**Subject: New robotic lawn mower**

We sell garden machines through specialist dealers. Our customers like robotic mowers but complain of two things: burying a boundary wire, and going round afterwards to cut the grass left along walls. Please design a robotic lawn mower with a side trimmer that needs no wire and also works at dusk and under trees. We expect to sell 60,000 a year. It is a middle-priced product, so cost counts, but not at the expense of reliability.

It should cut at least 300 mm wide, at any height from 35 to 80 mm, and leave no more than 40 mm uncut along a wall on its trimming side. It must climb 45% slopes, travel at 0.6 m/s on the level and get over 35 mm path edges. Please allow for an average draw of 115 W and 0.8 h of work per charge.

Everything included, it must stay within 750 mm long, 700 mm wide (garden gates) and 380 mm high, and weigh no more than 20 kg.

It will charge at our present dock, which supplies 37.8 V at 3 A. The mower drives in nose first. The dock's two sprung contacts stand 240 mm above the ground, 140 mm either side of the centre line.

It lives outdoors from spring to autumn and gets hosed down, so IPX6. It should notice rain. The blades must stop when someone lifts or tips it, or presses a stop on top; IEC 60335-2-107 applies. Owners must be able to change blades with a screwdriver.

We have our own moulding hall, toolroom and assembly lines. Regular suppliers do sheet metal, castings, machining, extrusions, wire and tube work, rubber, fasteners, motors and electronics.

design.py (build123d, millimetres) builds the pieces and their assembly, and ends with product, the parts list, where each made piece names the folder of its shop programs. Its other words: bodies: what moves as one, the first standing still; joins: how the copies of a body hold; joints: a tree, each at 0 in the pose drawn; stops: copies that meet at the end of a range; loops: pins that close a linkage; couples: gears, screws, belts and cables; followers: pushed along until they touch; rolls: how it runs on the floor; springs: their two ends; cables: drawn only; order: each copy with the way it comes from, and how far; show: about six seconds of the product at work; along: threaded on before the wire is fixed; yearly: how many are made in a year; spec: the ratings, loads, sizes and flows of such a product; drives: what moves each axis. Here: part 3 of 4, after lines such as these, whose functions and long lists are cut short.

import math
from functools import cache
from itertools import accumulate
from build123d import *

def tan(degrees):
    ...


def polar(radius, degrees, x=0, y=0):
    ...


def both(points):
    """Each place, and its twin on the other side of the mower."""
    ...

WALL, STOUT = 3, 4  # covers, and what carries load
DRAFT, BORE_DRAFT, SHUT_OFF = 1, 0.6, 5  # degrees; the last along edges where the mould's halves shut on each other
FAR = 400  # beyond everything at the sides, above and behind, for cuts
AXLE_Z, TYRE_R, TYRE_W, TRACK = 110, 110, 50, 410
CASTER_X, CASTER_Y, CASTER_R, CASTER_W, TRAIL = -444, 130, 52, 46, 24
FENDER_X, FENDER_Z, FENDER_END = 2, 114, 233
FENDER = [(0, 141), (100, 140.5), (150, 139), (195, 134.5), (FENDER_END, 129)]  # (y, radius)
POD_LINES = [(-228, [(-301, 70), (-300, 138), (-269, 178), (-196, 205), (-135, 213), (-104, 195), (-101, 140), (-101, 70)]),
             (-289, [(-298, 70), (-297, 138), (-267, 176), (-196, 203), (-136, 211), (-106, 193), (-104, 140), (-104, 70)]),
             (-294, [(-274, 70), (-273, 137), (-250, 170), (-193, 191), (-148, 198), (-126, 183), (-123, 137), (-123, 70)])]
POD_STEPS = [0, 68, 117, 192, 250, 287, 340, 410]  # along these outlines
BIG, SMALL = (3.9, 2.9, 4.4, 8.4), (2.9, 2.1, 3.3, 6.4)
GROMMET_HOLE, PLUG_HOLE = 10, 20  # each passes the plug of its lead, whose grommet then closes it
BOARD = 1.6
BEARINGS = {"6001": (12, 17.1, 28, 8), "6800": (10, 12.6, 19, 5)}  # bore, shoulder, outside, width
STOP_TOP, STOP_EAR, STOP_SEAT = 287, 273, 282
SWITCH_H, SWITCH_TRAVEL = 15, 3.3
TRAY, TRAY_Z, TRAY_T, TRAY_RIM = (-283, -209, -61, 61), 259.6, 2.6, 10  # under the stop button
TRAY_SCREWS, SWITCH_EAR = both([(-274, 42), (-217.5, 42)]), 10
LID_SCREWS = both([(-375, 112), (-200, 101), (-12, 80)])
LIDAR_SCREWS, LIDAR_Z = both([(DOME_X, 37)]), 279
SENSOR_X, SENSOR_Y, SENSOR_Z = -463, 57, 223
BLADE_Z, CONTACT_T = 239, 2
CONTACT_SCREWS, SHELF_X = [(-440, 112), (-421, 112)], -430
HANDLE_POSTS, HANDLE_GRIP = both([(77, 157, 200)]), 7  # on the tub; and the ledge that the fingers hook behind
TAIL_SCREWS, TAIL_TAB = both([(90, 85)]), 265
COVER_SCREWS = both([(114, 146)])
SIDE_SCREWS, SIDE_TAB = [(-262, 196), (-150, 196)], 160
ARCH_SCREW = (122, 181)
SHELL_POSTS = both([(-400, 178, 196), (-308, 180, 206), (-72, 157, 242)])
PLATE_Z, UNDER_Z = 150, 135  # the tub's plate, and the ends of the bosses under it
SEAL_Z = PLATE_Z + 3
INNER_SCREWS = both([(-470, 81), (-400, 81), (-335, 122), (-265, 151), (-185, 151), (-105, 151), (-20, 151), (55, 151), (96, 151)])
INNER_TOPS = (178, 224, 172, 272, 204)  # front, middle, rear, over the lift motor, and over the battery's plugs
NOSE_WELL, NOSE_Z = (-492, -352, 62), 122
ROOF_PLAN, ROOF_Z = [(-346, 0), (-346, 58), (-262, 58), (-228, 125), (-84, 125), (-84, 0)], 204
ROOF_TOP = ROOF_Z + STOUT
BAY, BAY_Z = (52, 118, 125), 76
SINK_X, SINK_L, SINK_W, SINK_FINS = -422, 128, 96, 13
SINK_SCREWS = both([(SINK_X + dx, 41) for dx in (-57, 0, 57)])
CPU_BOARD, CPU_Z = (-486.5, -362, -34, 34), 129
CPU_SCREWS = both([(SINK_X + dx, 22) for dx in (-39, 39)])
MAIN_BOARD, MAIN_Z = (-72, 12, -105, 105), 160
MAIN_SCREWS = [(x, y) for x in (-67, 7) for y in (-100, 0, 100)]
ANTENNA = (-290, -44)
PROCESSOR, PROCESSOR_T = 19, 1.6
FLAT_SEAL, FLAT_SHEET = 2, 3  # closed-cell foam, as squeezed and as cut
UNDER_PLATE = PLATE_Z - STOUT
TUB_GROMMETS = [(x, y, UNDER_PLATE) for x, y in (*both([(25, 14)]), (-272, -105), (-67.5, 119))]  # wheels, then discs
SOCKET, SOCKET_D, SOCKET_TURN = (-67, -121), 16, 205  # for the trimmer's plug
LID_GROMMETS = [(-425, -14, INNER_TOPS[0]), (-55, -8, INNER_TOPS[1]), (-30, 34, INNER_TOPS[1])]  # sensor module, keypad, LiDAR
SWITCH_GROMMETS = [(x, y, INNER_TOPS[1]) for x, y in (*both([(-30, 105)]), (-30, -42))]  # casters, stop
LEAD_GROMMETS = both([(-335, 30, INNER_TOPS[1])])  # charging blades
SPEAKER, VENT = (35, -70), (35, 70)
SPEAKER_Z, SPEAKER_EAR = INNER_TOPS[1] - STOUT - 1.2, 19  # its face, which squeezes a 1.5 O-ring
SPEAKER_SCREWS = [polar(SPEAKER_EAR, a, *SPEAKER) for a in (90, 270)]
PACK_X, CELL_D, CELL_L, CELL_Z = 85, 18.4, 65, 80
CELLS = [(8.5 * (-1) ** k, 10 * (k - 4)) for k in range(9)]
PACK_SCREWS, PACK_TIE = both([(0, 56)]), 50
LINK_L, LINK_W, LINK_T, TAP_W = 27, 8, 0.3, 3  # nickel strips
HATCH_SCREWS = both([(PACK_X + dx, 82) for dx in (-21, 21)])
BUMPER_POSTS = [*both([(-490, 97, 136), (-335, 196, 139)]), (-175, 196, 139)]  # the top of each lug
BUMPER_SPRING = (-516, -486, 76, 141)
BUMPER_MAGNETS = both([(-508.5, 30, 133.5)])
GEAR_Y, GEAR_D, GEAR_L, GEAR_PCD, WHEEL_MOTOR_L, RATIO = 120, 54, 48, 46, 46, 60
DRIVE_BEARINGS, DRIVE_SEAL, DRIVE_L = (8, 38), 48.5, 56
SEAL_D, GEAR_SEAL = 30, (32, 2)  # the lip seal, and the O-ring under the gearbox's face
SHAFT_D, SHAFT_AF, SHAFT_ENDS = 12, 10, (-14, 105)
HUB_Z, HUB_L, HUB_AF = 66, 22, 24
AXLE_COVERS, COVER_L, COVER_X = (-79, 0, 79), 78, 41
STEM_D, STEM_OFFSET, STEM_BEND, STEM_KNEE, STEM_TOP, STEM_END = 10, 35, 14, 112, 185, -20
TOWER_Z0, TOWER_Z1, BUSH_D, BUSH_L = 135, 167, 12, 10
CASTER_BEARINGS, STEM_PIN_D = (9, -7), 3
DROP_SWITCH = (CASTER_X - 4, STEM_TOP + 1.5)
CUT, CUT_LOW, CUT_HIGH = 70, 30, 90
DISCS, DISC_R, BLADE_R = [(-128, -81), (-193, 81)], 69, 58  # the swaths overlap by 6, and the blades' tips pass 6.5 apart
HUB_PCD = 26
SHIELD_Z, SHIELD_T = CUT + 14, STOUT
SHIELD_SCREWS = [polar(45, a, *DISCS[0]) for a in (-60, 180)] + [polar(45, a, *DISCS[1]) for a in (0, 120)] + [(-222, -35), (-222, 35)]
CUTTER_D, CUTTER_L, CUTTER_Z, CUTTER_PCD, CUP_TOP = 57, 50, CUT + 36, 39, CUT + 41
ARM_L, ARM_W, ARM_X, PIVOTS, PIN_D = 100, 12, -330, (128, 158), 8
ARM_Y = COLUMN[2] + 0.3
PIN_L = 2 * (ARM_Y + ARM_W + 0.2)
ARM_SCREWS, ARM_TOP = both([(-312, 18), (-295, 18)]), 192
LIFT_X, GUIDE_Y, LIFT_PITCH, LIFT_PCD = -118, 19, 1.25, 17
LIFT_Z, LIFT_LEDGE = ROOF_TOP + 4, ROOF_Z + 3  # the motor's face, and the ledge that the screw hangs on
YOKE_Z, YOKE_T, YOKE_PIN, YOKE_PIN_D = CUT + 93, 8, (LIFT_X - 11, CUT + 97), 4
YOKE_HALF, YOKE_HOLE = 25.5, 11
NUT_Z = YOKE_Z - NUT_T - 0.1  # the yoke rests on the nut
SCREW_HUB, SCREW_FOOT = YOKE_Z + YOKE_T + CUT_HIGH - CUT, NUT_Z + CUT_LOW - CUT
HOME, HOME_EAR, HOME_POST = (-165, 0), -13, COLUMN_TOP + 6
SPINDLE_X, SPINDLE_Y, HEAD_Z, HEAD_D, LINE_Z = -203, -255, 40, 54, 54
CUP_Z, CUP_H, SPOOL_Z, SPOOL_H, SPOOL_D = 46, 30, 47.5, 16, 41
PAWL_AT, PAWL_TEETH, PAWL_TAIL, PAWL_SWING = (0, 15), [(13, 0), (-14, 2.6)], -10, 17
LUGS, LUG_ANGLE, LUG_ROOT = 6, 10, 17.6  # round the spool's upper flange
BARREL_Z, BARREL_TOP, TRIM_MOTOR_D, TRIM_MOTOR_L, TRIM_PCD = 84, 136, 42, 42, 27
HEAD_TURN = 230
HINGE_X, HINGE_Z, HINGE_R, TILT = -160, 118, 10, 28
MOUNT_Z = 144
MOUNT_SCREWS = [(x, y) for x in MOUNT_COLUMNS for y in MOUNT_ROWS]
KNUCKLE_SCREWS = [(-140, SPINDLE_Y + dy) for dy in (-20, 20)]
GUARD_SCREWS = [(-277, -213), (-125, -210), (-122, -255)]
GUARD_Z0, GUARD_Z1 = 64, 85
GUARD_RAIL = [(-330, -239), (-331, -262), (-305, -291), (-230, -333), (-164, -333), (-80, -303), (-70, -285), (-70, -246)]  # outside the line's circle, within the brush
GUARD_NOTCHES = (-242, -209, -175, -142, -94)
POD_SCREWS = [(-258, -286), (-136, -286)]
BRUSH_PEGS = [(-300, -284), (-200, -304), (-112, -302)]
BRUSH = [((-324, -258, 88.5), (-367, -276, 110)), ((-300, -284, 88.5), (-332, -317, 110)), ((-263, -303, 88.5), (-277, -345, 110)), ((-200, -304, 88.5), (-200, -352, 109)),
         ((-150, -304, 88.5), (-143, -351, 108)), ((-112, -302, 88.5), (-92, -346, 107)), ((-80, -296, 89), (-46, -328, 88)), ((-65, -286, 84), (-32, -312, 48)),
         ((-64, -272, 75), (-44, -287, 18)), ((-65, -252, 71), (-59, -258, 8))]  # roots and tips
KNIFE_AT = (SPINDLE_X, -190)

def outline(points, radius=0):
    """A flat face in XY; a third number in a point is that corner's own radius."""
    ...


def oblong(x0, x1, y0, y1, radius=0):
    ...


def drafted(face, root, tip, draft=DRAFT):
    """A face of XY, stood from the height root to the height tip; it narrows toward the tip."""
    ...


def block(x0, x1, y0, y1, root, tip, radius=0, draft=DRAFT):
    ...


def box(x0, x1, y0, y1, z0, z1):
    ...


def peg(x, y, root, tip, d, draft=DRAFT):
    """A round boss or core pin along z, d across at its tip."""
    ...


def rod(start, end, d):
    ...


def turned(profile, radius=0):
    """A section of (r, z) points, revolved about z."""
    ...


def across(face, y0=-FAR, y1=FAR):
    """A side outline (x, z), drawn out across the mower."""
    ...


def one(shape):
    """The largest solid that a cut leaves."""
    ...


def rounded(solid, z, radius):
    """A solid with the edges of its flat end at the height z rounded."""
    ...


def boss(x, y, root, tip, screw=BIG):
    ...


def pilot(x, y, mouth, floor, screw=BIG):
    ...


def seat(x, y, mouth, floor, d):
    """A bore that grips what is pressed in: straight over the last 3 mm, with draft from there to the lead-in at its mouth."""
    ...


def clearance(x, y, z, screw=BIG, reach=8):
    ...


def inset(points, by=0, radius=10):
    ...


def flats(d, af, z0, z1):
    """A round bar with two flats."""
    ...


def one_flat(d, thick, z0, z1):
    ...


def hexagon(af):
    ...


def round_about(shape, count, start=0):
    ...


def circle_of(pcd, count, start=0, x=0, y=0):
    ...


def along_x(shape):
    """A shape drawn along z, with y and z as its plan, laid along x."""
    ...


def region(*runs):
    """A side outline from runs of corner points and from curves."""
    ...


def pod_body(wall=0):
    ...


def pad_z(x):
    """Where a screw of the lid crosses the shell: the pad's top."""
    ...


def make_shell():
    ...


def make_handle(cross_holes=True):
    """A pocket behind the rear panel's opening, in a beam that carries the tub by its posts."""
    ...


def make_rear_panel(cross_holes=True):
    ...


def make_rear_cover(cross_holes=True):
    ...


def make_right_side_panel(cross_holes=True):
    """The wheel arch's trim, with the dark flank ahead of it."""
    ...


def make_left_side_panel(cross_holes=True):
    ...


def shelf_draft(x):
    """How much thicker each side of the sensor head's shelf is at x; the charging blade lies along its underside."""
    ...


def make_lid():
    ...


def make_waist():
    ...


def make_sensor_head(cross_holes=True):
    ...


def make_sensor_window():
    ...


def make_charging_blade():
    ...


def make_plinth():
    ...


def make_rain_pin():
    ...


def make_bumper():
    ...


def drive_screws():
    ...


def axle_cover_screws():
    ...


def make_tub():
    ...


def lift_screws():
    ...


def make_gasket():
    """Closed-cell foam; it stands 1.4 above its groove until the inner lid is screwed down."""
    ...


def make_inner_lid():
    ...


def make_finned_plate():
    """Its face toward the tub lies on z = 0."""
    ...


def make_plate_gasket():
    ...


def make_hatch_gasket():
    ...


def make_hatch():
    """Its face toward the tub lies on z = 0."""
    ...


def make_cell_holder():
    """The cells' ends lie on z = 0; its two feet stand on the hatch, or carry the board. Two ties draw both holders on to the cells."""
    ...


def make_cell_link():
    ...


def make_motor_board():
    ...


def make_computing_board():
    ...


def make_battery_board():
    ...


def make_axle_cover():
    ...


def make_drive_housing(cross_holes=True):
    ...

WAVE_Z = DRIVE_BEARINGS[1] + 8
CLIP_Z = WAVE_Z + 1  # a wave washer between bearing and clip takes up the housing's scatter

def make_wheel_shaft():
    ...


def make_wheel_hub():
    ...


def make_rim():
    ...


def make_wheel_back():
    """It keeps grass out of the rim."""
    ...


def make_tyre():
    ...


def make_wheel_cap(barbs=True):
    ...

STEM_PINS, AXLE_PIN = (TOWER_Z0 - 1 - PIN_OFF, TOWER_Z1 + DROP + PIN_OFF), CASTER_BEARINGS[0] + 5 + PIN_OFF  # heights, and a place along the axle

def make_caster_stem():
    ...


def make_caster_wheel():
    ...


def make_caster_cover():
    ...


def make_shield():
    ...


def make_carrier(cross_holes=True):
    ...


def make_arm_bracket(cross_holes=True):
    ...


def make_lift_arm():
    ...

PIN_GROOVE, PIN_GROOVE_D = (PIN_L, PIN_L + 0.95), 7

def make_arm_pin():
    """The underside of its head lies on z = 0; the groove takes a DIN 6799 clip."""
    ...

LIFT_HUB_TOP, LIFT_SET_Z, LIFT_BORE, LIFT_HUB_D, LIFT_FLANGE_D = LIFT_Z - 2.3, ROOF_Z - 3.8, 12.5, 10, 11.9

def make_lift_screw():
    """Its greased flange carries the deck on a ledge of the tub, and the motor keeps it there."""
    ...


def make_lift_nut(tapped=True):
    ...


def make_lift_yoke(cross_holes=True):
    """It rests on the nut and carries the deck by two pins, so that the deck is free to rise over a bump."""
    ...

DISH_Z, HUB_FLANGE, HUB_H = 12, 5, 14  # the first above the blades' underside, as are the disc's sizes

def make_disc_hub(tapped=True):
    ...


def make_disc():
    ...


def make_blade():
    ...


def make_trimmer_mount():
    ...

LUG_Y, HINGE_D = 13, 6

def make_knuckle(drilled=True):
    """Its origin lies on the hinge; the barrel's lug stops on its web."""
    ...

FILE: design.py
def make_barrel(drilled=True):
    """Its origin lies on the spindle, at the ground. It leads the motor's heat out."""
    x, r, under, foot = HINGE_X - SPINDLE_X, TRIM_MOTOR_D / 2, HINGE_Z - 16, CUP_Z + CUP_H + 1.5
    horn = polar(14, 90 + TILT, x + HINGE_R, HINGE_Z + HINGE_R * tan(TILT / 2))
    side = outline([(20, under, 0), (x + HINGE_R + 0.95, under, 0), (x + HINGE_R, HINGE_Z + HINGE_R * tan(TILT / 2), HINGE_R), (*horn, 0), (20, horn[1] + 0.5, 0)])
    with BuildPart() as barrel:
        add(one(across(side) & block(0, 60, -LUG_Y, LUG_Y, under - 1, HINGE_Z + 20)))
        add(block(0, 60, 2 - LUG_Y, LUG_Y - 2, HINGE_Z + 20, under + WALL, draft=1.8), mode=Mode.SUBTRACT)
        add(turned([(0, BARREL_TOP), (r + 3.5, BARREL_TOP), (r + 4.1, under), (r + 3.6, foot), (0, foot)]))
        add(block(-r - 4.6, -r, -7.5, 7.5, under, under + 2.5))  # a flat for the die's gate
        add(turned([(0, BARREL_TOP + 1), (r + 1.5, BARREL_TOP + 1), (r + 0.25, BARREL_Z), (4.3, BARREL_Z), (4.6, BARREL_Z - WALL), (r + 1, BARREL_Z - WALL), (r + 1.5, foot - 1), (0, foot - 1)]), mode=Mode.SUBTRACT)
        add([peg(*p, BARREL_Z - 4, BARREL_Z + 1, 3.2, 3) for p in circle_of(TRIM_PCD, 4, 45)], mode=Mode.SUBTRACT)
        add([block(-3, 3, side * r, side * (r + 6), foot - 0.5, HEAD_PIN_Z + 2.5, draft=8) for side in (-1, 1)], mode=Mode.SUBTRACT)  # a punch's way to the head's pin
        if drilled:
            add(rod((x, -LUG_Y - 1, HINGE_Z), (x, LUG_Y + 1, HINGE_Z), HINGE_D + 0.2), mode=Mode.SUBTRACT)
    return barrel.part


WIRE, COIL_R, COILS, COIL_PITCH, LEG_TURNS, LEGS = 1.2, 4.2, 13, 1.25, (-60, -25), (17.5, 14)


def spring_legs():
    """Root and tip of the hinge spring's legs: the first bears on the barrel's lug, the second on the knuckle."""
    half = (COILS + (LEG_TURNS[1] - LEG_TURNS[0]) / 360) * COIL_PITCH / 2
    return [[(*polar(out, turn + 90 * way, *polar(COIL_R, turn)), way * half) for out in (0, length)] for turn, length, way in zip(LEG_TURNS, LEGS, (-1, 1))]


def make_hinge_spring():
    (low, low_tip), (high, high_tip) = spring_legs()
    with BuildPart() as spring:
        add(turned([(COIL_R + dr * WIRE / 2, z + dz * WIRE / 2) for dr, z, dz in ((-1.01, low[2], -0.5), (1.01, low[2], -0.5), (1.01, high[2], 0.5), (-1.01, high[2], 0.5))]))  # its coils
        add([rod(low, low_tip, WIRE), rod(high, high_tip, WIRE)])
    return spring.part


def coil(d, wire, length):
    with BuildPart() as spring:
        with BuildSketch():
            Circle(d / 2)
            Circle(d / 2 - wire, mode=Mode.SUBTRACT)
        extrude(amount=length)
    return spring.part


PAWL_SEAT = 4
BUMPER_COIL, STOP_COIL, PAWL_COIL = (9, 0.9, BUMPER_SPRING[1] - BUMPER_SPRING[0]), (7, 0.6, STOP_SEAT + 1.5 - TRAY_Z), (3.4, 0.25, PAWL_AT[1] - 3 - PAWL_SEAT)


def make_bumper_spring():
    return coil(*BUMPER_COIL)


def make_stop_spring():
    return coil(*STOP_COIL)


def make_pawl_spring():
    return coil(*PAWL_COIL)


def make_barrel_cap():
    r = TRIM_MOTOR_D / 2
    with BuildPart() as cap:
        add(turned([(GROMMET_HOLE / 2, 0), (GROMMET_HOLE / 2, WALL), (r + 3.3, WALL), (r + 3.5, 0), (r + 1.7, 0), (r + 1.65, -2.8), (r + 0.9, -5), (r - 1, -5), (r - 1.2, 0)]))
    return cap.part


CEILING, EYELET_D, CORE_D, CORE_L = CUP_Z + 24, 5, 8, 28
CORE_COLLAR, CORE_BORE, HEAD_PIN_D = (11, 6.5), (6, 16), 2  # across and long
HEAD_PIN_Z = CUP_Z + CORE_L + CORE_COLLAR[1] / 2
PAWL_Z, PAWL_T, TOOTH_D, PAWL_END = SPOOL_Z + SPOOL_H + 1.8, 4.4, 2.4, 1.3


def make_trimmer_cup(cross_holes=True):
    r, top, over_spool = HEAD_D / 2, CUP_Z + CUP_H, SPOOL_Z + SPOOL_H + 0.3
    with BuildPart() as cup:
        add(turned([(0, CUP_Z), (6.2, CUP_Z), (6.4, over_spool), (7.4, over_spool), (7.5, CEILING, 1), (r - 3.2, CEILING, 1.2), (r - 2.7, CUP_Z), (r, CUP_Z),
                    (r - 0.6, top), (r - 3, top), (r - 3.2, CEILING + WALL, 1.2), (7.2, CEILING + WALL), (7, CUP_Z + CORE_L), (0, CUP_Z + CORE_L)]))
        sector = drafted(outline([(0, 0), *(polar(HEAD_D, angle) for angle in (180, 240, 300))]), CEILING + 2, over_spool)
        add([one(turned([(at - 1.6, CEILING + 1), (at + 1.6, CEILING + 1), (at + 1.5, over_spool + 0.6), (at - 1.5, over_spool + 0.6)]) & sector) for at in (13.5, 19.5)])  # they balance the pawl and the eyelet
        fillet(cup.edges(Select.NEW), 1)
        add([seat(0, 0, mouth, CUP_Z + CORE_L / 2 + past, CORE_D - 0.08) for mouth, past in ((CUP_Z, 1.4), (CUP_Z + CORE_L, -1.4))], mode=Mode.SUBTRACT)
        add(round_about(block(r - 2, r + 1.8, -5, 5, CUP_Z, top - 8, 1), 2, 90))  # side tabs
        add(peg(*PAWL_AT, CEILING + 1, over_spool + 0.1, 3, BORE_DRAFT))
        add(block(PAWL_TAIL - 3.5, PAWL_TAIL + 4, PAWL_SEAT - 2, PAWL_SEAT + 2.5, CEILING + 1, over_spool + 0.5, draft=BORE_DRAFT))  # seat of the pawl's spring
        add(block(PAWL_TAIL - 1.95, PAWL_TAIL + 1.95, PAWL_SEAT - 0.05, PAWL_SEAT + 4, over_spool + 0.4, CEILING, draft=BORE_DRAFT), mode=Mode.SUBTRACT)
        if cross_holes:
            add(rod((r + 1, 0, LINE_Z), (r - 4, 0, LINE_Z), EYELET_D - 0.05), mode=Mode.SUBTRACT)
    return cup.part


def make_cup_core():
    """Knurled outside. A pin through its collar holds it on the motor's shaft; the cap's M5 screw goes in from below."""
    (collar, high), (bore, deep) = CORE_COLLAR, CORE_BORE
    top = CORE_L + high
    with BuildPart() as core:
        with BuildSketch(Plane.XZ):
            Polygon((2.5, 0), (CORE_D / 2 - 0.4, 0), (CORE_D / 2, 0.4), (CORE_D / 2, CORE_L), (collar / 2, CORE_L), (collar / 2, top), (bore / 2, top), (bore / 2, top - deep), (2.5, top - deep - 0.3), align=None)
        revolve(axis=Axis.Z)
        add(rod((0, -collar, HEAD_PIN_Z - CUP_Z), (0, collar, HEAD_PIN_Z - CUP_Z), HEAD_PIN_D), mode=Mode.SUBTRACT)
    return core.part


def spool_turn():
    """How the spool stands in the cup with a lug against the pawl's first tooth."""
    tooth = Vector(PAWL_AT) + Vector(PAWL_TEETH[0])
    return Vector(1, 0).get_angle(tooth) - math.degrees(math.asin(TOOTH_D / 2 / tooth.length)) - LUG_ANGLE / 2


def make_spool(grooved=True):
    """The line is wound so that its pull turns the spool anticlockwise, against the pawl's first tooth."""
    r = SPOOL_D / 2
    with BuildPart() as spool:
        groove = [(9.8, 2.3, 1.2), (9.8, SPOOL_H - 2.3, 1.2)] if grooved else []
        add(turned([(6.42, 0), (r - 0.04, 0), (r, 2), *groove, (r, SPOOL_H - 2), (r - 0.04, SPOOL_H), (6.62, SPOOL_H)]))
        gap = Solid.revolve(Plane.XZ * oblong(LUG_ROOT, r + 1, SPOOL_H - 3, SPOOL_H + 1), 360 / LUGS - LUG_ANGLE, Axis.Z)
        add(round_about(gap, LUGS, LUG_ANGLE / 2), mode=Mode.SUBTRACT)
    return spool.part


def make_pawl():
    """An anchor, with its origin at the pivot. Its heavy nose swings out as the head runs up and the spring brings it back at each stop.
    One tooth is always among the spool's lugs, so each start lets the spool on by one lug: 10 to 17 mm of line."""
    (nose, _), (tail, rise) = PAWL_TEETH
    with BuildPart() as pawl:
        anchor = outline([(tail - 1, -4), (4, -4), (9, -8), (nose + 4.8, -8), (nose + 4.2, -5.5), (nose + 0.3, 1.4), (5, 3.5), (tail - 1.1, 3.5)], 1.2)
        add(rounded(drafted(anchor, 0, PAWL_T), PAWL_T, 0.8))  # clear of the radius under the cup's ceiling
        add(block(PAWL_TAIL - 2, PAWL_TAIL + 2, -6, -2.9, PAWL_T + 0.1, -0.1), mode=Mode.SUBTRACT)  # seat of its spring
        add([rounded(peg(x, y, 0, PAWL_T, 2 * PAWL_END - 0.15), PAWL_T, 0.8) for x, y in PAWL_TEETH])  # they stop on the cup's wall
        add([peg(x, y, 0.5, -3.7, TOOTH_D - 0.06, BORE_DRAFT) for x, y in PAWL_TEETH])
        add(peg(0, 0, 6, -1, 3.25, BORE_DRAFT), mode=Mode.SUBTRACT)
    return pawl.part


def make_spool_cap():
    r, h = HEAD_D / 2 - 1, CUP_Z - HEAD_Z
    with BuildPart() as cap:
        add(turned([(2.75, h), (2.75, h - 2), (5.6, h - 2, 0.8), (6, 0), (r - 5, 0), (r - 2.6, 2.6, 1.2), (r + 0.4, 2.6), (r + 0.6, h), (r - 1.9, h), (r - 2, h + 1.2), (r - 3.6, h + 1.2), (r - 4.2, h - 1), (r - 6, 2.4, 1.2),
                    (11, 2.4, 1.2), (10.6, h + 1.2), (8.4, h + 1.2), (8.2, h, 1)]))
        add(round_about(block(r - 4.4, r - 0.6, -1.1, 1.1, 3, 0.4, draft=3), 12))
    return cap.part

def make_guard():
    under = GUARD_Z1 - WALL
    deck = GUARD_RAIL + [(-113, -246), (-113, -202), (-296, -202), (-296, -239)]
    with BuildPart() as guard:
        add(drafted(inset(deck, 0, 5), GUARD_Z1, GUARD_Z0))
        add(rounded(drafted(inset(deck, WALL + 0.5, 6), GUARD_Z0 - 0.1, under), under, WALL / 2), mode=Mode.SUBTRACT)
        add(block(-294, -115, -236, -195, GUARD_Z0 - 1, under - 3), mode=Mode.SUBTRACT)  # open toward the deck
        add(block(KNIFE_AT[0] - 8, KNIFE_AT[0] + 8, -204.5, KNIFE_AT[1] + 5, GUARD_Z1, under, 2))
        add([boss(x, y, under + 1, under - 9) for x, y in GUARD_SCREWS] + [boss(*KNIFE_AT, under + 1, under - 9, SMALL)] + [peg(x, y, under + 1, under - 4, 7.5) for x, y in BRUSH_PEGS])
        add(drafted(outline([(-270, -224), (-270, -268), (-245, -285), (-146, -285), (-142, -276), (-142, -224)], 3), GUARD_Z1 + 1, under - 1), mode=Mode.SUBTRACT)
        edge = drafted(inset(deck, 1.6, 5), GUARD_Z1 - 3, GUARD_Z1 + 2, 3)
        add([one(block(x - 6, x + 6, -345, -295, GUARD_Z1 + 1, GUARD_Z1 - 2, draft=5).cut(edge)) for x in GUARD_NOTCHES], mode=Mode.SUBTRACT)  # along the rail
        holes = [pilot(x, y, GUARD_Z1, under - 9.1) for x, y in GUARD_SCREWS] + [pilot(*KNIFE_AT, under - 9, under + 1, SMALL)]
        add(holes + [clearance(x, y, GUARD_Z1, SMALL, 4) for x, y in POD_SCREWS] + [peg(x, y, GUARD_Z1 + 1, under - 5, 3.65, BORE_DRAFT) for x, y in BRUSH_PEGS], mode=Mode.SUBTRACT)
    return guard.part


def make_pod(cross_holes=True):
    outer, inner = POD_LINES[-1][0], POD_LINES[0][0]
    foot = outline([(outer - 1, 0), (inner + 1, 0), (inner + 1, GUARD_Z1 + 2), (inner - 10, GUARD_Z1 + 0.9), (outer - 1, GUARD_Z1 + 0.2)])  # it lifts at the flank, where the mould shuts
    with BuildPart() as pod:
        add(pod_body().cut(pod_body(WALL)))
        add(along_x(drafted(foot, -FAR, 0, 0)), mode=Mode.SUBTRACT)
        add(peg(0, 0, inner + 1, -FENDER_END - 1.5, 2 * FENDER[-1][1] + 5, SHUT_OFF).moved(toward_y(FENDER_X, 0, FENDER_Z)), mode=Mode.SUBTRACT)  # round the wheel arch
        add([block(-3, 3, -9, 0.04, outer + 1.5 - y, 4, draft=BORE_DRAFT).moved(toward_y(x, y, GUARD_Z1)) for x, y in POD_SCREWS])
        if cross_holes:
            add([peg(x, y, GUARD_Z1 - 1, GUARD_Z1 + 8, SMALL[1] + 0.1, 0) for x, y in POD_SCREWS], mode=Mode.SUBTRACT)
    return pod.part


def make_pod_panel():
    """Its back lies on z = 0, and its y is the mower's height."""
    line = POD_LINES[-1][1]
    edge = Edge.make_spline(line, [Vector(0, 1), Vector(0, -1)], parameters=POD_STEPS, scale=False)
    with BuildPart() as panel:
        add(Solid.extrude(region([edge]), (0, 0, 1.5)))
        add(box(-FAR, 0, 0, GUARD_Z1 + 7, -1, 3), mode=Mode.SUBTRACT)
        add(block(-189, -171, 172, 184, 1, 2.1, 5.5, 5))  # the oval plug
    return panel.part


KNIFE_T, KNIFE_W, KNIFE_FOOT, KNIFE_TOE, KNIFE_DROP, KNIFE_BEND, KNIFE_BEVEL = 1, 10, 7, 6, 25, 2, 20


def make_line_knife():
    """The middle of its hole lies on the origin, the face toward the guard on z = 0."""
    back, edge = KNIFE_T / 2 - KNIFE_FOOT, -KNIFE_W / 2
    with BuildPart() as knife:
        with BuildSketch(Plane.XZ):
            with BuildLine():
                FilletPolyline((KNIFE_TOE, -KNIFE_T / 2), (-KNIFE_FOOT, -KNIFE_T / 2), (-KNIFE_FOOT, -KNIFE_DROP), radius=KNIFE_BEND + KNIFE_T / 2)
                offset(amount=KNIFE_T / 2, side=Side.BOTH, kind=Kind.INTERSECTION)
            make_face()
        extrude(amount=KNIFE_W / 2, both=True)
        add([box(KNIFE_TOE, 9, -9, 9, -3, 3), box(-12, 0, -9, 9, -KNIFE_DROP - 3, -KNIFE_DROP), peg(0, 0, 1, -2, SMALL[2], 0)], mode=Mode.SUBTRACT)
        add(drafted(outline([(back, edge), (back - 2, edge + 2 / tan(KNIFE_BEVEL)), (back - 2, edge)]), -KNIFE_DROP - 1, -KNIFE_BEND - 2.5, 0), mode=Mode.SUBTRACT)
    return knife.part


# ---------------------------------------------------------------- bought parts

def part(*solids, less=()):
    with BuildPart() as bought:
        add(list(solids))
        if less:
            add(list(less), mode=Mode.SUBTRACT)
    return bought.part


def ring(bore, d, z0, z1):
    return part(turned([(bore / 2, z0), (d / 2, z0), (d / 2, z1), (bore / 2, z1)]))


def pan_screw(d, length, head, high, pointed=False):
    tip = [(0, -length), (0.1 * d, -length), (d / 2, 0.8 * d - length)] if pointed else [(0, -length), (0.38 * d, -length), (d / 2, 0.12 * d - length)]
    cross = [block(-a, a, -b, b, high + 0.1, high * 0.45, draft=0) for a, b in ((0.28 * head, 0.06 * head), (0.06 * head, 0.28 * head))]
    return part(turned([*tip, (d / 2, 0), (head / 2, 0), (head / 2, 0.55 * high), (head / 3, high), (0, high)]), less=cross)


def tapping_screw(screw, length):
    return pan_screw(screw[0], length, 1.9 * screw[0], 0.83 * screw[0], pointed=True)


def lock_nut(d, af, high):
    return part(drafted(hexagon(af), 0, 0.74 * high, 0), peg(0, 0, 0.65 * high, high, af - 2, 10), less=[peg(0, 0, -1, high + 1, d, 0)])


def spring_pin(d, length):
    return part(peg(0, 0, -length / 2, length / 2, d, 0))


def flanged_bush():
    """The underside of its flange lies on z = 0; its bore is drawn as it comes out once pressed in."""
    r, end = BUSH_D / 2, 1 - BUSH_L
    return part(turned([(STEM_D / 2 + 0.03, 1), (9, 1), (9, 0), (r, 0), (r, end + 0.8), (r - 0.45, end), (STEM_D / 2 + 0.03, end)]))


def inner_ring(size):
    bore, shoulder, d, width = BEARINGS[size]
    return ring(bore, shoulder, 0, width)


def outer_ring(size):
    bore, shoulder, d, width = BEARINGS[size]
    r, lip = shoulder / 2 + 0.06, d / 2 - (d - bore) / 7
    return part(turned([(r, 0.3), (lip, 0.3), (lip, 0), (d / 2, 0), (d / 2, width), (lip, width), (lip, width - 0.3), (r, width - 0.3)]))


def lip_seal(bore, d):
    """Its rubber jacket is 0.3 over size."""
    return part(turned([(bore / 2 + 0.05, 0), (d / 2 + 0.15, 0), (d / 2 + 0.15, 7), (d / 2 - 1.6, 7), (d / 2 - 1.6, 1.8), (bore / 2 + 2, 1.8), (bore / 2 + 2, 5.5), (bore / 2, 5), (bore / 2 + 0.6, 2)]))


def e_clip(groove, thick):
    mouth = outline([(0, -0.43 * groove), (groove + 1, -0.53 * groove), (groove + 1, 0.53 * groove), (0, 0.43 * groove)])
    return part(peg(0, 0, 0, thick, 2 * groove, 0), less=[peg(0, 0, -1, 1, groove, 0), drafted(mouth, -1, 1, 0)])


def circlip():
    return part(peg(-0.4, 0, 0, 1, 15, 0), box(5, 9, -4, 4, 0, 1), less=[peg(0, 0, -1, 2, 11.5, 0), box(0, 10, -0.6, 0.6, -1, 2)])


def grommet(panel, cable, hole=GROMMET_HOLE):
    """Its upper flange lies on z = 0; drawn as its hole and its cable stretch it."""
    r, bore = hole / 2, cable / 2
    return part(turned([(bore, 5), (bore + 1, 5), (r + 2, 1.2), (r + 2, 0), (r, 0), (r, -panel), (r + 1.2, -panel), (r - 0.4, -panel - 1.8), (bore, -panel - 1.8)]))


def o_ring(bore, cord):
    return part(Solid.make_torus((bore + cord) / 2, cord / 2))


def speaker():
    """Its face and ears lie on z = 0."""
    return part(peg(0, 0, 0, 2.5, 28, 0), peg(0, 0, 2, 5, 16, 0), block(-4, 4, -SPEAKER_EAR - 4, SPEAKER_EAR + 4, 0, 1.5, 3.5, 0), less=[clearance(0, y, 0, SMALL) for y in (-SPEAKER_EAR, SPEAKER_EAR)])


def vent():
    """Its head bears on z = 0, with a groove for the O-ring."""
    return part(turned([(3.5, -10), (6, -10), (6, 1.2), (7.9, 1.2), (7.9, 0), (9, 0), (9, 6), (0, 6), (0, 4), (3.5, 4)]))


def panel_socket():
    """Its flange bears on z = 0, with a groove for the O-ring; the plug's ring screws on to its M14 nose."""
    r = SOCKET_D / 2
    return part(turned([(0, -12), (r, -12), (r, 1.2), (r + 1.9, 1.2), (r + 1.9, 0), (r + 3, 0), (r + 3, 3), (7, 3), (7, 10), (0, 10)]))


def angled_plug():
    """Its ring's face lies on z = 0, and the lead leaves along x."""
    return part(peg(0, 0, 0, 9, 18, 0), peg(0, 0, 8, 19, 14, 0), rod((0, 0, 14), (22, 0, 14), 9), less=[peg(0, 0, -1, 7, 14, 0)])


def gland_nut(d, af):
    return part(drafted(hexagon(af), 0, 5, 0), less=[peg(0, 0, -1, 6, d, 0)])


def antenna():
    return part(block(-5, 40, -5, 5, 0, 1, 2, 0), less=[clearance(0, 0, 0, SMALL)])


def stop_switch():
    return part(box(-4.9, 4.9, -4.6, 4.6, 0, 9), block(0, SWITCH_EAR + 4, -4.6, 4.6, 0, 2, 3, 0), box(-13, 0, -4, 4, 0, 6), less=[box(-1.75, 1.75, -1.75, 1.75, 1.9, 10), clearance(SWITCH_EAR, 0, 0, SMALL)])


def stop_plunger():
    return part(box(-1.7, 1.7, -1.7, 1.7, 1.9 + SWITCH_TRAVEL, SWITCH_H))


def hall_switch():
    return part(box(-9, 9, -5, 5, 0, 4), block(HOME_EAR - 4, 0, -4, 4, 2, 4, 3.5, 0), less=[clearance(HOME_EAR, 0, 3, SMALL)])


def pack_tie():
    return part(drafted(hexagon(5.5), 0, PACK_TIE, 0), less=[peg(0, 0, -1, 10, 3, 0), peg(0, 0, PACK_TIE + 1, PACK_TIE - 10, 3, 0)])


def motor_case(d, length, shaft, holes, thread):
    """A brushless motor's case, with its stator and bearings; its face lies on z = 0 and the shaft leaves toward -z."""
    r, s = d / 2, shaft / 2 + 0.05
    return part(turned([(s, 0), (r, 0), (r, length - 1.5), (r - 1.5, length), (0, length), (0, length - 1.5), (s, length - 1.5), (s, length - 9), (0.27 * d, length - 9), (0.27 * d, 9), (s, 9)]),
                less=[peg(x, y, -1, 7, thread, 0) for x, y in holes])


def motor_rotor(d, length, shaft):
    return turned([(0, -0.5), (shaft / 2, -0.5), (shaft / 2, 9.1), (0.27 * d - 0.5, 9.1), (0.27 * d - 0.5, length - 9.1), (shaft / 2, length - 9.1), (shaft / 2, length - 2), (0, length - 2)])


def tapped(holes, d, pitch, depth):
    return [{"male": False, "d": d, "pitch": pitch, "from": [x, y, 0], "to": [x, y, depth]} for x, y in holes]


GEAR_HOLES, CUTTER_HOLES, TRIM_HOLES = circle_of(GEAR_PCD, 4, 45), circle_of(CUTTER_PCD, 4, 45), circle_of(TRIM_PCD, 4, 45)
CUTTER_SHAFT, TRIM_SHAFT = CUTTER_Z - CUT - DISH_Z - 1, BARREL_Z - CUP_Z - CORE_L - CORE_COLLAR[1]


def gearbox():
    """The ring gear's housing; the output's face lies on z = 0."""
    r = GEAR_D / 2
    return part(turned([(12.05, 0), (r, 0), (r, -GEAR_L), (4.1, -GEAR_L), (4.1, 2 - GEAR_L), (20, 2 - GEAR_L), (20, -17), (12.05, -17)]), less=[peg(x, y, 1, -9, 4, 0) for x, y in GEAR_HOLES])


def gearbox_output():
    """Three planet stages and their carrier, with a socket for the wheel's shaft."""
    return part(turned([(0, -0.2), (12, -0.2), (12, -17.1), (19.5, -17.1), (19.5, 2.1 - GEAR_L), (4.1, 2.1 - GEAR_L), (4.1, 14 - GEAR_L), (0, 14 - GEAR_L)]),
                less=[flats(SHAFT_D + 0.06, SHAFT_AF + 0.06, SHAFT_ENDS[0] - 1, 1)])


def wheel_rotor():
    return part(motor_rotor(GEAR_D - 2, WHEEL_MOTOR_L, 8), peg(0, 0, 0, -13, 8, 0))  # with the sun gear


def cutter_rotor():
    shoulder = CUTTER_SHAFT + 1 - HUB_H
    return part(motor_rotor(CUTTER_D, CUTTER_L, 8), peg(0, 0, 0, -shoulder, 8, 0), one_flat(8, 7, -CUTTER_SHAFT, -shoulder), less=[peg(0, 0, -CUTTER_SHAFT - 1, 12 - CUTTER_SHAFT, 4, 0)])


def trimmer_rotor():
    return part(motor_rotor(TRIM_MOTOR_D, TRIM_MOTOR_L, 7), peg(0, 0, 0, -TRIM_SHAFT, 7, 0), peg(0, 0, 0, 1 - TRIM_SHAFT - CORE_BORE[1], CORE_BORE[0] - 0.01, 0),
                less=[rod((0, -5, HEAD_PIN_Z - BARREL_Z), (0, 5, HEAD_PIN_Z - BARREL_Z), HEAD_PIN_D)])


def lift_motor():
    return part(turned([(2.05, -2), (6, -2), (6, 0), (11, 0), (11, 18), (10.9, 18.1), (10.9, 50), (3, 50), (3, 52), (0, 52), (0, 12), (2.05, 12), (2.05, 10.1), (4.1, 10.1), (4.1, 7.9), (2.05, 7.9)]),
                less=[peg(x - LIFT_X, y, -1, 5, 2.5, 0) for x, y in lift_screws()])


def lift_shaft():
    return part(one_flat(4, 3.5, -14, -4), peg(0, 0, -4, 11.5, 4, 0), peg(0, 0, 8, 10, 8, 0))


def lidar_base():
    """Its ears bear on z = 0."""
    ears = [(0, y) for _, y in LIDAR_SCREWS]
    return part(peg(0, 0, -12, 26, 56, 0), block(-6, 6, -42, 42, -2.5, 0, 5, 0), less=[clearance(x, y, 0, SMALL) for x, y in ears] + [turned([(0, 27), (5.05, 27), (5.05, 20.1), (9.1, 20.1), (9.1, 15.9), (0, 15.9)])])


def lidar_rotor():
    return part(turned([(0, 16), (9, 16), (9, 20), (5, 20), (5, 26.5), (19, 26.5), (19, 42), (12, 49), (0, 49)]), less=[box(15, 20, -9, 9, 36, 46)])


def sensor_module():
    """Camera and solid-state LiDAR; its ears bear on z = 0, and it looks along -z."""
    lenses = [peg(y, 0, -7, -11, d, 0) for y, d in ((24, 16), (-8, 11), (-28, 11))]
    return part(box(-46, 46, -12, 12, -8, 20), block(-SENSOR_Y - 5, SENSOR_Y + 5, -5, 5, 0, 2, 3, 0), *lenses, less=[clearance(y, 0, 0, SMALL) for y in (-SENSOR_Y, SENSOR_Y)])


def cell():
    return part(turned([(0, 0), (8.8, 0), (9.2, 0.5), (9.2, 63.3), (8.8, 63.8), (3.3, 63.8), (3.3, CELL_L), (0, CELL_L)]))


def blade_screw():
    """The shoulder's end lies on z = 0."""
    return part(turned([(0, -7), (2, -7), (2, 0), (2.75, 0), (2.75, 1), (4.8, 1), (4.8, 2), (3, 3.4), (0, 3.4)]), less=[box(-2.4, 2.4, -0.5, 0.5, 2, 4), box(-0.5, 0.5, -2.4, 2.4, 2, 4)])


def eyelet():
    """As set: its inner end is rolled over."""
    r = EYELET_D / 2 - 0.05
    return part(turned([(1.5, -4.2), (3, -4.2), (3.2, -3.7), (r, -3.7), (r, -0.7), (3.7, -0.7), (3.3, 0), (1.5, 0)]))


def line_coil():
    """The line, as it fills the spool's groove."""
    return part(turned([(9.8, 2.4), (16.5, 2.4), (16.5, SPOOL_H - 2.4), (9.8, SPOOL_H - 2.4)], 1.2))


def brush():
    """Three rows of tufts in a backing strip, whose slit pegs snap into the guard."""
    steps = [0, *accumulate(math.dist(a[0], b[0]) + 0.3 * math.dist(a[1], b[1]) for a, b in zip(BRUSH, BRUSH[1:]))]
    roots, tips = (Edge.make_spline([pair[k] for pair in BRUSH], parameters=steps) for k in (0, 1))
    count = round(roots.length / 2.7)
    tufts = []
    for k in range(count):
        share = (k + 0.8) / (count + 0.6)
        root = roots @ share
        at = roots.param_at(share)
        way = Vector(tips.geom_adaptor().Value(at)) - root
        way += way.cross(roots % share).normalized() * (4.6 * (k % 3 - 1))
        tufts.append(Solid.make_cone(1.1, 2, way.length, Plane(root, z_dir=way)))
    strip = Solid.sweep(Face(Wire.make_circle(3.2, Plane(roots @ 0, z_dir=roots % 0))), roots)
    snap = turned([(0, 3.5), (1.75, 3.5), (1.75, -7.1), (2.2, -7.4), (1.4, -10), (0, -10)]).cut(box(-0.55, 0.55, -3, 3, -11, -0.5))
    return part(one(strip.fuse(*tufts, *(snap.moved(Location((x, y, GUARD_Z1))) for x, y in BRUSH_PEGS))))


# ---------------------------------------------------------------- places

def down(x, y, z):
    return Pos(x, y, z)


def up(x, y, z):
    return Pos(x, y, z) * Rot(180, 0, 0)


def axle(side, z=0):
    """On the drive axle, z outward from the gearbox's face."""
    return Plane((0, side * (GEAR_Y + z), AXLE_Z), x_dir=(-side, 0, 0), z_dir=(0, side, 0)).location


def toward_y(x, y, z, side=1):
    return Plane((x, y, z), x_dir=(1, 0, 0), z_dir=(0, side, 0)).location


def toward_x(x, y, z):
    return Plane((x, y, z), x_dir=(0, 1, 0), z_dir=(1, 0, 0)).location


def caster_axle(y, along, side=1):
    return toward_y(CASTER_X + TRAIL, y + along, CASTER_R, side)


def link_place(k):
    """Link k joins cell k to the next, above and below in turn."""
    (x0, y0), (x1, y1) = CELLS[k:k + 2]
    z = CELL_Z + CELL_L if k % 2 == 0 else CELL_Z - LINK_T
    return Pos(PACK_X + (x0 + x1) / 2, (y0 + y1) / 2, z) * Rot(0, 0, math.degrees(math.atan2(y1 - y0, x1 - x0)))


SIDES = (-1, 1)  # left, right
CASTERS = [side * CASTER_Y for side in SIDES]
WHEEL_Z = TRACK / 2 - GEAR_Y
DISC_TURNS = (0, 15)
BLADES = [(k, DISC_TURNS[k] + 60 + 120 * n) for k in range(2) for n in range(3)]
BLADE_PIVOTS = [polar(BLADE_R, angle, *DISCS[k]) for k, angle in BLADES]
PINS = [(x, z) for x in (ARM_X, ARM_X + ARM_L) for z in PIVOTS]
SPINDLE = Pos(SPINDLE_X, SPINDLE_Y, 0)
HEAD = SPINDLE * Rot(0, 0, HEAD_TURN)
HINGE = toward_y(HINGE_X, SPINDLE_Y, HINGE_Z, -1)
SHELF = Pos(SHELF_X, 0, BLADE_Z) * Rot(0, -BORE_DRAFT, 0) * Pos(-SHELF_X, 0, 0)
BMS_Z, HATCH_Z = 2 * CELL_Z + CELL_L - BAY_Z + FLAT_SEAL, BAY_Z - FLAT_SEAL - STOUT
LIFT_TURN = Rot(0, 0, 180)  # the set screw faces the open end of the roof

if __name__ == "__main__":
    big13, big16, small10, small13 = tapping_screw(BIG, 13), tapping_screw(BIG, 16), tapping_screw(SMALL, 9.5), tapping_screw(SMALL, 13)
    m2, m4x8, m4x10, m5 = pan_screw(2.5, 12, 5, 2.1), pan_screw(4, 8, 8, 3.1), pan_screw(4, 10, 8, 3.1), pan_screw(5, 10, 9.5, 3.7)
    m3, m3x20, m3x25 = (pan_screw(3, length, 5.6, 2.4) for length in (8, 20, 25))
    shim, stem_pin, clip, bush = ring(STEM_D, 16, 0, 1), spring_pin(STEM_PIN_D, 16), e_clip(PIN_GROOVE_D, 0.9), flanged_bush()
    magnet, push_on, wheel_back = part(peg(0, 0, 0, 3, 6, 0)), ring(3, 9.7, 0, 0.3), make_wheel_back()
    cells, link, holder = cell(), make_cell_link(), make_cell_holder()
    inner, outer = ({size: make(size) for size in BEARINGS} for make in (inner_ring, outer_ring))
    rim, tyre, cap, hub, shaft, housing = make_rim(), make_tyre(), make_wheel_cap(), make_wheel_hub(), make_wheel_shaft(), make_drive_housing()
    stem, caster, caster_cover, axle_cover = make_caster_stem(), make_caster_wheel(), make_caster_cover(), make_axle_cover()
    arm, pin, disc, disc_hub, blade = make_lift_arm(), make_arm_pin(), make_disc(), make_disc_hub(), make_blade()
    contact, rain_pin, flipped = make_charging_blade(), make_rain_pin(), Rot(180, 0, 0)
    assembly = Compound(children=[
        make_tub(),  # Tub-1
        make_gasket(),  # Gasket-1
        make_inner_lid(),  # Inner lid-1
        *[down(x, y, SEAL_Z + STOUT) * big13 for x, y in INNER_SCREWS],  # Inner lid screw
        *[up(*at) * grommet(STOUT, 5, PLUG_HOLE) for at in TUB_GROMMETS],  # Tub grommet
        *[down(*at) * grommet(STOUT, 4, PLUG_HOLE) for at in LID_GROMMETS],  # Lid grommet
        *[down(*at) * grommet(STOUT, 2.5) for at in SWITCH_GROMMETS],  # Switch grommet
        up(*SOCKET, UNDER_PLATE) * panel_socket(),  # Trimmer socket-1
        Pos(*SOCKET, UNDER_PLATE - 0.6) * o_ring(SOCKET_D, 1.5),  # Socket seal-1
        down(*SOCKET, PLATE_Z) * gland_nut(SOCKET_D, 20),  # Socket nut-1
        Pos(*SOCKET, UNDER_PLATE - 3) * Rot(0, 0, SOCKET_TURN) * flipped * angled_plug(),  # Trimmer plug-1
        Pos(*ANTENNA, ROOF_TOP + 2) * antenna(),  # Antenna-1
        down(*ANTENNA, ROOF_TOP + 3) * small10,  # Antenna screw-1
        *[down(*at) * grommet(STOUT, 2) for at in LEAD_GROMMETS],  # Lead grommet
        up(*SPEAKER, SPEAKER_Z) * speaker(),  # Speaker-1
        Pos(*SPEAKER, SPEAKER_Z + 0.6) * o_ring(24, 1.5),  # Speaker seal-1
        *[up(x, y, SPEAKER_Z - 1.5) * small10 for x, y in SPEAKER_SCREWS],  # Speaker screw
        down(*VENT, INNER_TOPS[1]) * vent(),  # Vent-1
        Pos(*VENT, INNER_TOPS[1] + 0.6) * o_ring(12, 1.5),  # Vent seal-1
        up(*VENT, INNER_TOPS[1] - STOUT) * gland_nut(12, 17),  # Vent nut-1
        Pos(SINK_X, 0, NOSE_Z - FLAT_SEAL) * make_finned_plate(),  # Finned plate-1
        Pos(SINK_X, 0, NOSE_Z - FLAT_SEAL) * make_plate_gasket(),  # Plate gasket-1
        *[up(x, y, NOSE_Z - FLAT_SEAL - WALL) * big13 for x, y in SINK_SCREWS],  # Plate screw
        Pos(SINK_X, 0, CPU_Z - PROCESSOR_T - 1) * part(box(-11, 11, -11, 11, 0, 1.2)),  # Thermal pad-1
        up(SINK_X, 0, CPU_Z) * part(box(-PROCESSOR / 2, PROCESSOR / 2, -PROCESSOR / 2, PROCESSOR / 2, 0, PROCESSOR_T)),  # Processor-1
        Pos(0, 0, CPU_Z) * make_computing_board(),  # Computing board-1
        *[down(x, y, CPU_Z + BOARD) * small10 for x, y in CPU_SCREWS],  # Computing board screw
        Pos(0, 0, MAIN_Z) * make_motor_board(),  # Motor board-1
        *[down(x, y, MAIN_Z + BOARD) * small10 for x, y in MAIN_SCREWS],  # Motor board screw

        Pos(PACK_X, 0, BAY_Z - FLAT_SEAL) * make_hatch(),  # Hatch-1
        Pos(PACK_X, 0, BAY_Z - FLAT_SEAL) * make_hatch_gasket(),  # Hatch gasket-1
        *[up(x, y, HATCH_Z) * big16 for x, y in HATCH_SCREWS],  # Hatch screw
        *[place * holder for place in (down(PACK_X, 0, CELL_Z), up(PACK_X, 0, CELL_Z + CELL_L))],  # Cell holder
        *[(up(PACK_X + x, y, CELL_Z + CELL_L) if k % 2 else down(PACK_X + x, y, CELL_Z)) * cells for k, (x, y) in enumerate(CELLS)],  # Cell
        *[link_place(k) * link for k in range(8)],  # Cell link
        *[Pos(PACK_X + x, y, CELL_Z + (CELL_L - PACK_TIE) / 2) * pack_tie() for x, y in PACK_SCREWS],  # Pack tie
        *[up(PACK_X + x, y, HATCH_Z) * ring(3, 6, 0, 1) for x, y in PACK_SCREWS],  # Sealing washer
        *[up(PACK_X + x, y, HATCH_Z - 0.8) * m3x25 for x, y in PACK_SCREWS],  # Pack screw
        Pos(PACK_X, 0, BMS_Z) * make_battery_board(),  # Battery board-1
        *[down(PACK_X + x, y, BMS_Z + BOARD) * m3x20 for x, y in PACK_SCREWS],  # Battery board screw

        *[axle(side) * housing for side in SIDES],  # Drive housing
        *[up(x, y, 2 * UNDER_Z - z - WALL - 0.5) * big13 for x, y, z in drive_screws()],  # Drive screw
        *[axle(side) * gearbox() for side in SIDES],  # Wheel gearbox
        *[axle(side) * gearbox_output() for side in SIDES],  # Wheel gearbox output
        *[axle(side, -GEAR_L) * flipped * motor_case(GEAR_D - 2, WHEEL_MOTOR_L, 8, [], 0) for side in SIDES],  # Wheel motor
        *[axle(side, -GEAR_L) * flipped * wheel_rotor() for side in SIDES],  # Wheel motor rotor
        *[axle(side, 0.75) * o_ring(*GEAR_SEAL) for side in SIDES],  # Gearbox seal
        *[axle(side, 4) * Pos(x, y) * m4x10 for side in SIDES for x, y in GEAR_HOLES],  # Gearbox screw
        *[axle(side, z) * inner["6001"] for side in SIDES for z in DRIVE_BEARINGS],  # Wheel bearing inner
        *[axle(side, z) * outer["6001"] for side in SIDES for z in DRIVE_BEARINGS],  # Wheel bearing outer
        *[axle(side) * shaft for side in SIDES],  # Wheel shaft
        *[axle(side, WAVE_Z) * ring(12.2, 17, 0, CLIP_Z - WAVE_Z + 0.1) for side in SIDES],  # Wave washer
        *[axle(side, CLIP_Z + 0.05) * circlip() for side in SIDES],  # Shaft circlip
        *[axle(side, DRIVE_SEAL + 7) * flipped * lip_seal(SHAFT_D, SEAL_D) for side in SIDES],  # Wheel seal
        *[axle(side, HUB_Z) * hub for side in SIDES],  # Wheel hub
        *[axle(side, WHEEL_Z) * rim for side in SIDES],  # Rim
        *[axle(side, WHEEL_Z) * tyre for side in SIDES],  # Tyre
        *[axle(side, WHEEL_Z - TYRE_W / 2) * wheel_back for side in SIDES],  # Wheel back
        *[axle(side, WHEEL_Z) * cap for side in SIDES],  # Wheel cap
        *[axle(side, HUB_Z + HUB_L + 4) * ring(8.4, 16, 0, 1.6) for side in SIDES],  # Wheel washer
        *[axle(side, HUB_Z + HUB_L + 5.6) * lock_nut(8, 13, 9.2) for side in SIDES],  # Wheel nut
        *[Pos(0, y, AXLE_Z) * axle_cover for y in AXLE_COVERS],  # Axle cover
        *[up(x, y, UNDER_Z - WALL) * big13 for x, y in axle_cover_screws()],  # Axle cover screw

        *[Pos(CASTER_X, y) * stem for y in CASTERS],  # Caster stem
        *[place * bush for y in CASTERS for place in (up(CASTER_X, y, TOWER_Z0), down(CASTER_X, y, TOWER_Z1))],  # Swivel bush
        *[toward_y(CASTER_X, y, z) * stem_pin for y in CASTERS for z in STEM_PINS],  # Swivel pin
        *[Pos(CASTER_X, y, TOWER_Z0 - 2) * shim for y in CASTERS],  # Swivel shim
        *[Pos(CASTER_X, y, STEM_TOP - 3) * magnet for y in CASTERS],  # Caster magnet
        *[Pos(DROP_SWITCH[0], y, DROP_SWITCH[1]) * hall_switch() for y in CASTERS],  # Lift switch
        *[down(DROP_SWITCH[0] + HOME_EAR, y, DROP_SWITCH[1] + 4) * small10 for y in CASTERS],  # Lift switch screw
        *[caster_axle(y, 0) * caster for y in CASTERS],  # Caster wheel
        *[caster_axle(y, 0, -1) * caster_cover for y in CASTERS],  # Caster cover
        *[caster_axle(y, z) * inner["6800"] for y in CASTERS for z in CASTER_BEARINGS],  # Caster bearing inner
        *[caster_axle(y, z) * outer["6800"] for y in CASTERS for z in CASTER_BEARINGS],  # Caster bearing outer
        *[caster_axle(y, CASTER_BEARINGS[1] + 5) * ring(10.2, 12, 0, CASTER_BEARINGS[0] - CASTER_BEARINGS[1] - 5) for y in CASTERS],  # Caster spacer
        *[toward_x(CASTER_X + TRAIL, y + AXLE_PIN, CASTER_R) * stem_pin for y in CASTERS],  # Caster pin
        *[caster_axle(y, CASTER_BEARINGS[0] + 5) * shim for y in CASTERS],  # Caster shim
        *[caster_axle(y, CASTER_BEARINGS[1], -1) * shim for y in CASTERS],  # Caster nut shim
        *[caster_axle(y, CASTER_BEARINGS[1] - 1, -1) * lock_nut(10, 16, 11.4) for y in CASTERS],  # Caster nut

        make_arm_bracket(),  # Arm bracket-1
        *[up(x, y, ARM_TOP - WALL) * big13 for x, y in ARM_SCREWS],  # Arm bracket screw
        *[toward_y(ARM_X, side * ARM_Y, z, side) * arm for z in PIVOTS for side in SIDES],  # Lift arm
        *[toward_y(x, -PIN_L / 2, z) * pin for x, z in PINS],  # Arm pin
        *[toward_y(x, PIN_L / 2 + 0.02, z) * Rot(0, 0, -90) * clip for x, z in PINS],  # Arm clip
        make_carrier(),  # Carrier-1
        make_shield(),  # Shield-1
        *[up(x, y, SHIELD_Z) * big13 for x, y in SHIELD_SCREWS],  # Shield screw
        Pos(*HOME, HOME_POST - 3) * magnet,  # Deck magnet-1
        Pos(*HOME, ROOF_TOP) * hall_switch(),  # Home switch-1
        down(HOME[0] + HOME_EAR, 0, ROOF_TOP + 4) * small10,  # Home switch screw-1
        *[Pos(x, y, CUTTER_Z) * motor_case(CUTTER_D, CUTTER_L, 8, CUTTER_HOLES, 4) for x, y in DISCS],  # Cutter motor
        *[Pos(*at, CUTTER_Z) * Rot(0, 0, turn) * cutter_rotor() for at, turn in zip(DISCS, DISC_TURNS)],  # Cutter rotor
        *[up(x + u, y + v, CUTTER_Z - WALL) * m4x8 for x, y in DISCS for u, v in CUTTER_HOLES],  # Cutter motor screw
        *[Pos(x, y, CUTTER_Z - WALL - 6) * lip_seal(8, 22) for x, y in DISCS],  # Cutter seal
        *[Pos(*at, CUT + DISH_Z) * Rot(0, 0, turn) * disc_hub for at, turn in zip(DISCS, DISC_TURNS)],  # Disc hub
        *[Pos(x, y, CUT + DISH_Z - 2) * ring(4.3, 11, 0, 2) for x, y in DISCS],  # Hub washer
        *[up(x, y, CUT + DISH_Z - 2) * m4x10 for x, y in DISCS],  # Hub screw
        *[Pos(*at, CUT) * Rot(0, 0, turn) * disc for at, turn in zip(DISCS, DISC_TURNS)],  # Disc
        *[up(*p, CUT + DISH_Z - WALL) * m4x8 for at, turn in zip(DISCS, DISC_TURNS) for p in circle_of(HUB_PCD, 3, turn, *at)],  # Disc screw
        *[up(x, y, CUT + 1) * ring(4, 5, -6, 0) for x, y in BLADE_PIVOTS],  # Blade insert
        *[Pos(*at, CUT + 0.1) * Rot(0, 0, angle) * blade for at, (_, angle) in zip(BLADE_PIVOTS, BLADES)],  # Blade
        *[up(x, y, CUT + 1) * blade_screw() for x, y in BLADE_PIVOTS],  # Blade screw
        Pos(LIFT_X, 0, LIFT_Z) * lift_motor(),  # Lift motor-1
        Pos(LIFT_X, 0, LIFT_Z) * LIFT_TURN * lift_shaft(),  # Lift motor shaft-1
        Pos(LIFT_X, 0, LIFT_Z + 1) * o_ring(22, 2),  # Lift motor seal-1
        *[up(x, y, ROOF_Z) * m2 for x, y in lift_screws()],  # Lift motor screw
        Pos(LIFT_X, 0) * LIFT_TURN * make_lift_screw(),  # Lift screw-1
        Pos(LIFT_X, 0) * LIFT_TURN * toward_x(5.5, 0, LIFT_SET_Z) * part(peg(0, 0, 0, -4, 3, 0)),  # Lift set screw-1
        Pos(LIFT_X, 0, SCREW_FOOT - 0.7) * e_clip(6, 0.7),  # Lift clip-1
        Pos(LIFT_X, 0, NUT_Z) * make_lift_nut(),  # Lift nut-1
        Pos(LIFT_X, 0, YOKE_Z) * make_lift_yoke(),  # Lift yoke-1
        *[toward_y(YOKE_PIN[0], side * (YOKE_HALF - YOKE_HOLE), YOKE_PIN[1], side) * part(peg(0, 0, 0, 18, YOKE_PIN_D, 0)) for side in SIDES],  # Yoke pin
        Pos(LIFT_X, GUIDE_Y, ROOF_Z - 90) * part(peg(0, 0, 0, 90, 6, 0)),  # Guide rod-1

        make_trimmer_mount(),  # Trimmer mount-1
        *[up(x, y, MOUNT_Z - WALL) * big13 for x, y in MOUNT_SCREWS],  # Mount screw
        Pos(HINGE_X, SPINDLE_Y, HINGE_Z) * make_knuckle(),  # Knuckle-1

        *[down(x, y, MOUNT_Z) * big13 for x, y in KNUCKLE_SCREWS],  # Knuckle screw
        toward_y(HINGE_X, SPINDLE_Y - 27.5, HINGE_Z) * part(peg(0, 0, 0, 55, HINGE_D, 0)),  # Hinge pin-1
        HINGE * make_hinge_spring(),  # Hinge spring-1
        SPINDLE * make_barrel(),  # Barrel-1
        SPINDLE * Pos(0, 0, BARREL_TOP) * make_barrel_cap(),  # Barrel cap-1
        SPINDLE * Pos(0, 0, BARREL_TOP + WALL) * grommet(WALL, 5),  # Barrel grommet-1
        SPINDLE * Pos(0, 0, BARREL_Z) * motor_case(TRIM_MOTOR_D, TRIM_MOTOR_L, 7, TRIM_HOLES, 3),  # Trimmer motor-1
        SPINDLE * Pos(0, 0, BARREL_Z) * trimmer_rotor(),  # Trimmer rotor-1
        *[SPINDLE * up(x, y, BARREL_Z - WALL) * m3 for x, y in TRIM_HOLES],  # Trimmer motor screw
        HEAD * make_trimmer_cup(),  # Trimmer cup-1
        SPINDLE * Pos(0, 0, CUP_Z) * make_cup_core(),  # Cup core-1
        toward_y(SPINDLE_X, SPINDLE_Y, HEAD_PIN_Z) * spring_pin(HEAD_PIN_D, 10),  # Head pin-1
        HEAD * toward_x(HEAD_D / 2 + 0.6, 0, LINE_Z) * eyelet(),  # Eyelet-1
        HEAD * Pos(*PAWL_AT, PAWL_Z) * make_pawl(),  # Pawl-1
        HEAD * up(*PAWL_AT, PAWL_Z - 0.1) * push_on,  # Pawl clip-1
        HEAD * toward_y(PAWL_TAIL, PAWL_SEAT, PAWL_Z + PAWL_T / 2) * make_pawl_spring(),  # Pawl spring-1
        HEAD * Pos(0, 0, SPOOL_Z) * Rot(0, 0, spool_turn()) * make_spool(),  # Spool-1
        SPINDLE * Pos(0, 0, SPOOL_Z) * line_coil(),  # Line-1
        SPINDLE * Pos(0, 0, HEAD_Z) * make_spool_cap(),  # Spool cap-1
        SPINDLE * up(0, 0, CUP_Z - 2) * m5,  # Cap screw-1
        make_guard(),  # Guard-1
        *[down(x, y, GUARD_Z1 + WALL) * big13 for x, y in GUARD_SCREWS],  # Guard screw
        Pos(*KNIFE_AT, GUARD_Z1 - WALL - 9) * Rot(0, 0, -90) * make_line_knife(),  # Line knife-1
        up(*KNIFE_AT, GUARD_Z1 - WALL - 9 - KNIFE_T) * small10,  # Knife screw-1
        make_pod(),  # Pod-1
        toward_y(0, POD_LINES[-1][0], 0, -1) * make_pod_panel(),  # Pod panel-1
        *[up(x, y, GUARD_Z1 - WALL) * small10 for x, y in POD_SCREWS],  # Pod screw
        brush(),  # Brush-1

        make_bumper(),  # Bumper-1
        *[Pos(x, y, z - WALL - 1.3) * ring(4.3, 12, 0, 1) for x, y, z in BUMPER_POSTS],  # Bumper washer
        *[up(x, y, z - WALL - 1.3) * big13 for x, y, z in BUMPER_POSTS],  # Bumper screw
        *[toward_x(BUMPER_SPRING[0], side * BUMPER_SPRING[2], BUMPER_SPRING[3]) * make_bumper_spring() for side in SIDES],  # Bumper spring
        *[Pos(x, y, z - 4) * part(peg(0, 0, 0, 4, 10, 0)) for x, y, z in BUMPER_MAGNETS],  # Bumper magnet
        make_left_side_panel(),  # Left side panel-1
        make_right_side_panel(),  # Right side panel-1
        *[down(x, y, SIDE_TAB + WALL) * big13 for x, y in both(SIDE_SCREWS)],  # Side panel screw
        *[up(x, y, UNDER_Z - WALL - 0.05) * small13 for x, y in both([ARCH_SCREW])],  # Arch screw
        make_shell(),  # Shell-1
        *[up(x, y, z - WALL) * big13 for x, y, z in SHELL_POSTS],  # Shell screw
        make_rear_panel(),  # Rear panel-1
        make_handle(),  # Handle-1
        *[up(x, y, z - WALL) * big13 for x, y, z in HANDLE_POSTS],  # Handle screw
        *[up(x, y, TAIL_TAB - WALL) * big13 for x, y in TAIL_SCREWS],  # Rear panel screw
        make_rear_cover(),  # Rear cover-1
        *[up(x, y, UNDER_Z - WALL) * big13 for x, y in COVER_SCREWS],  # Rear cover screw
        make_waist(),  # Waist-1
        make_lid(),  # Lid-1
        *[up(x, y, pad_z(x) - 4.2) * big16 for x, y in LID_SCREWS],  # Lid screw
        make_sensor_head(),  # Sensor head-1
        make_sensor_window(),  # Sensor window-1
        toward_x(SENSOR_X, 0, SENSOR_Z) * sensor_module(),  # Sensor module-1
        *[toward_x(SENSOR_X + 2, side * SENSOR_Y, SENSOR_Z) * small10 for side in SIDES],  # Sensor screw
        *[SHELF * place * contact for place in (up(0, 0, CONTACT_T), down(0, 0, 0))],  # Charging blade
        *[up(x, y, BLADE_Z - shelf_draft(x) - 0.02) * small13 for x, y in both(CONTACT_SCREWS)],  # Charging blade screw
        make_plinth(),  # Plinth-1
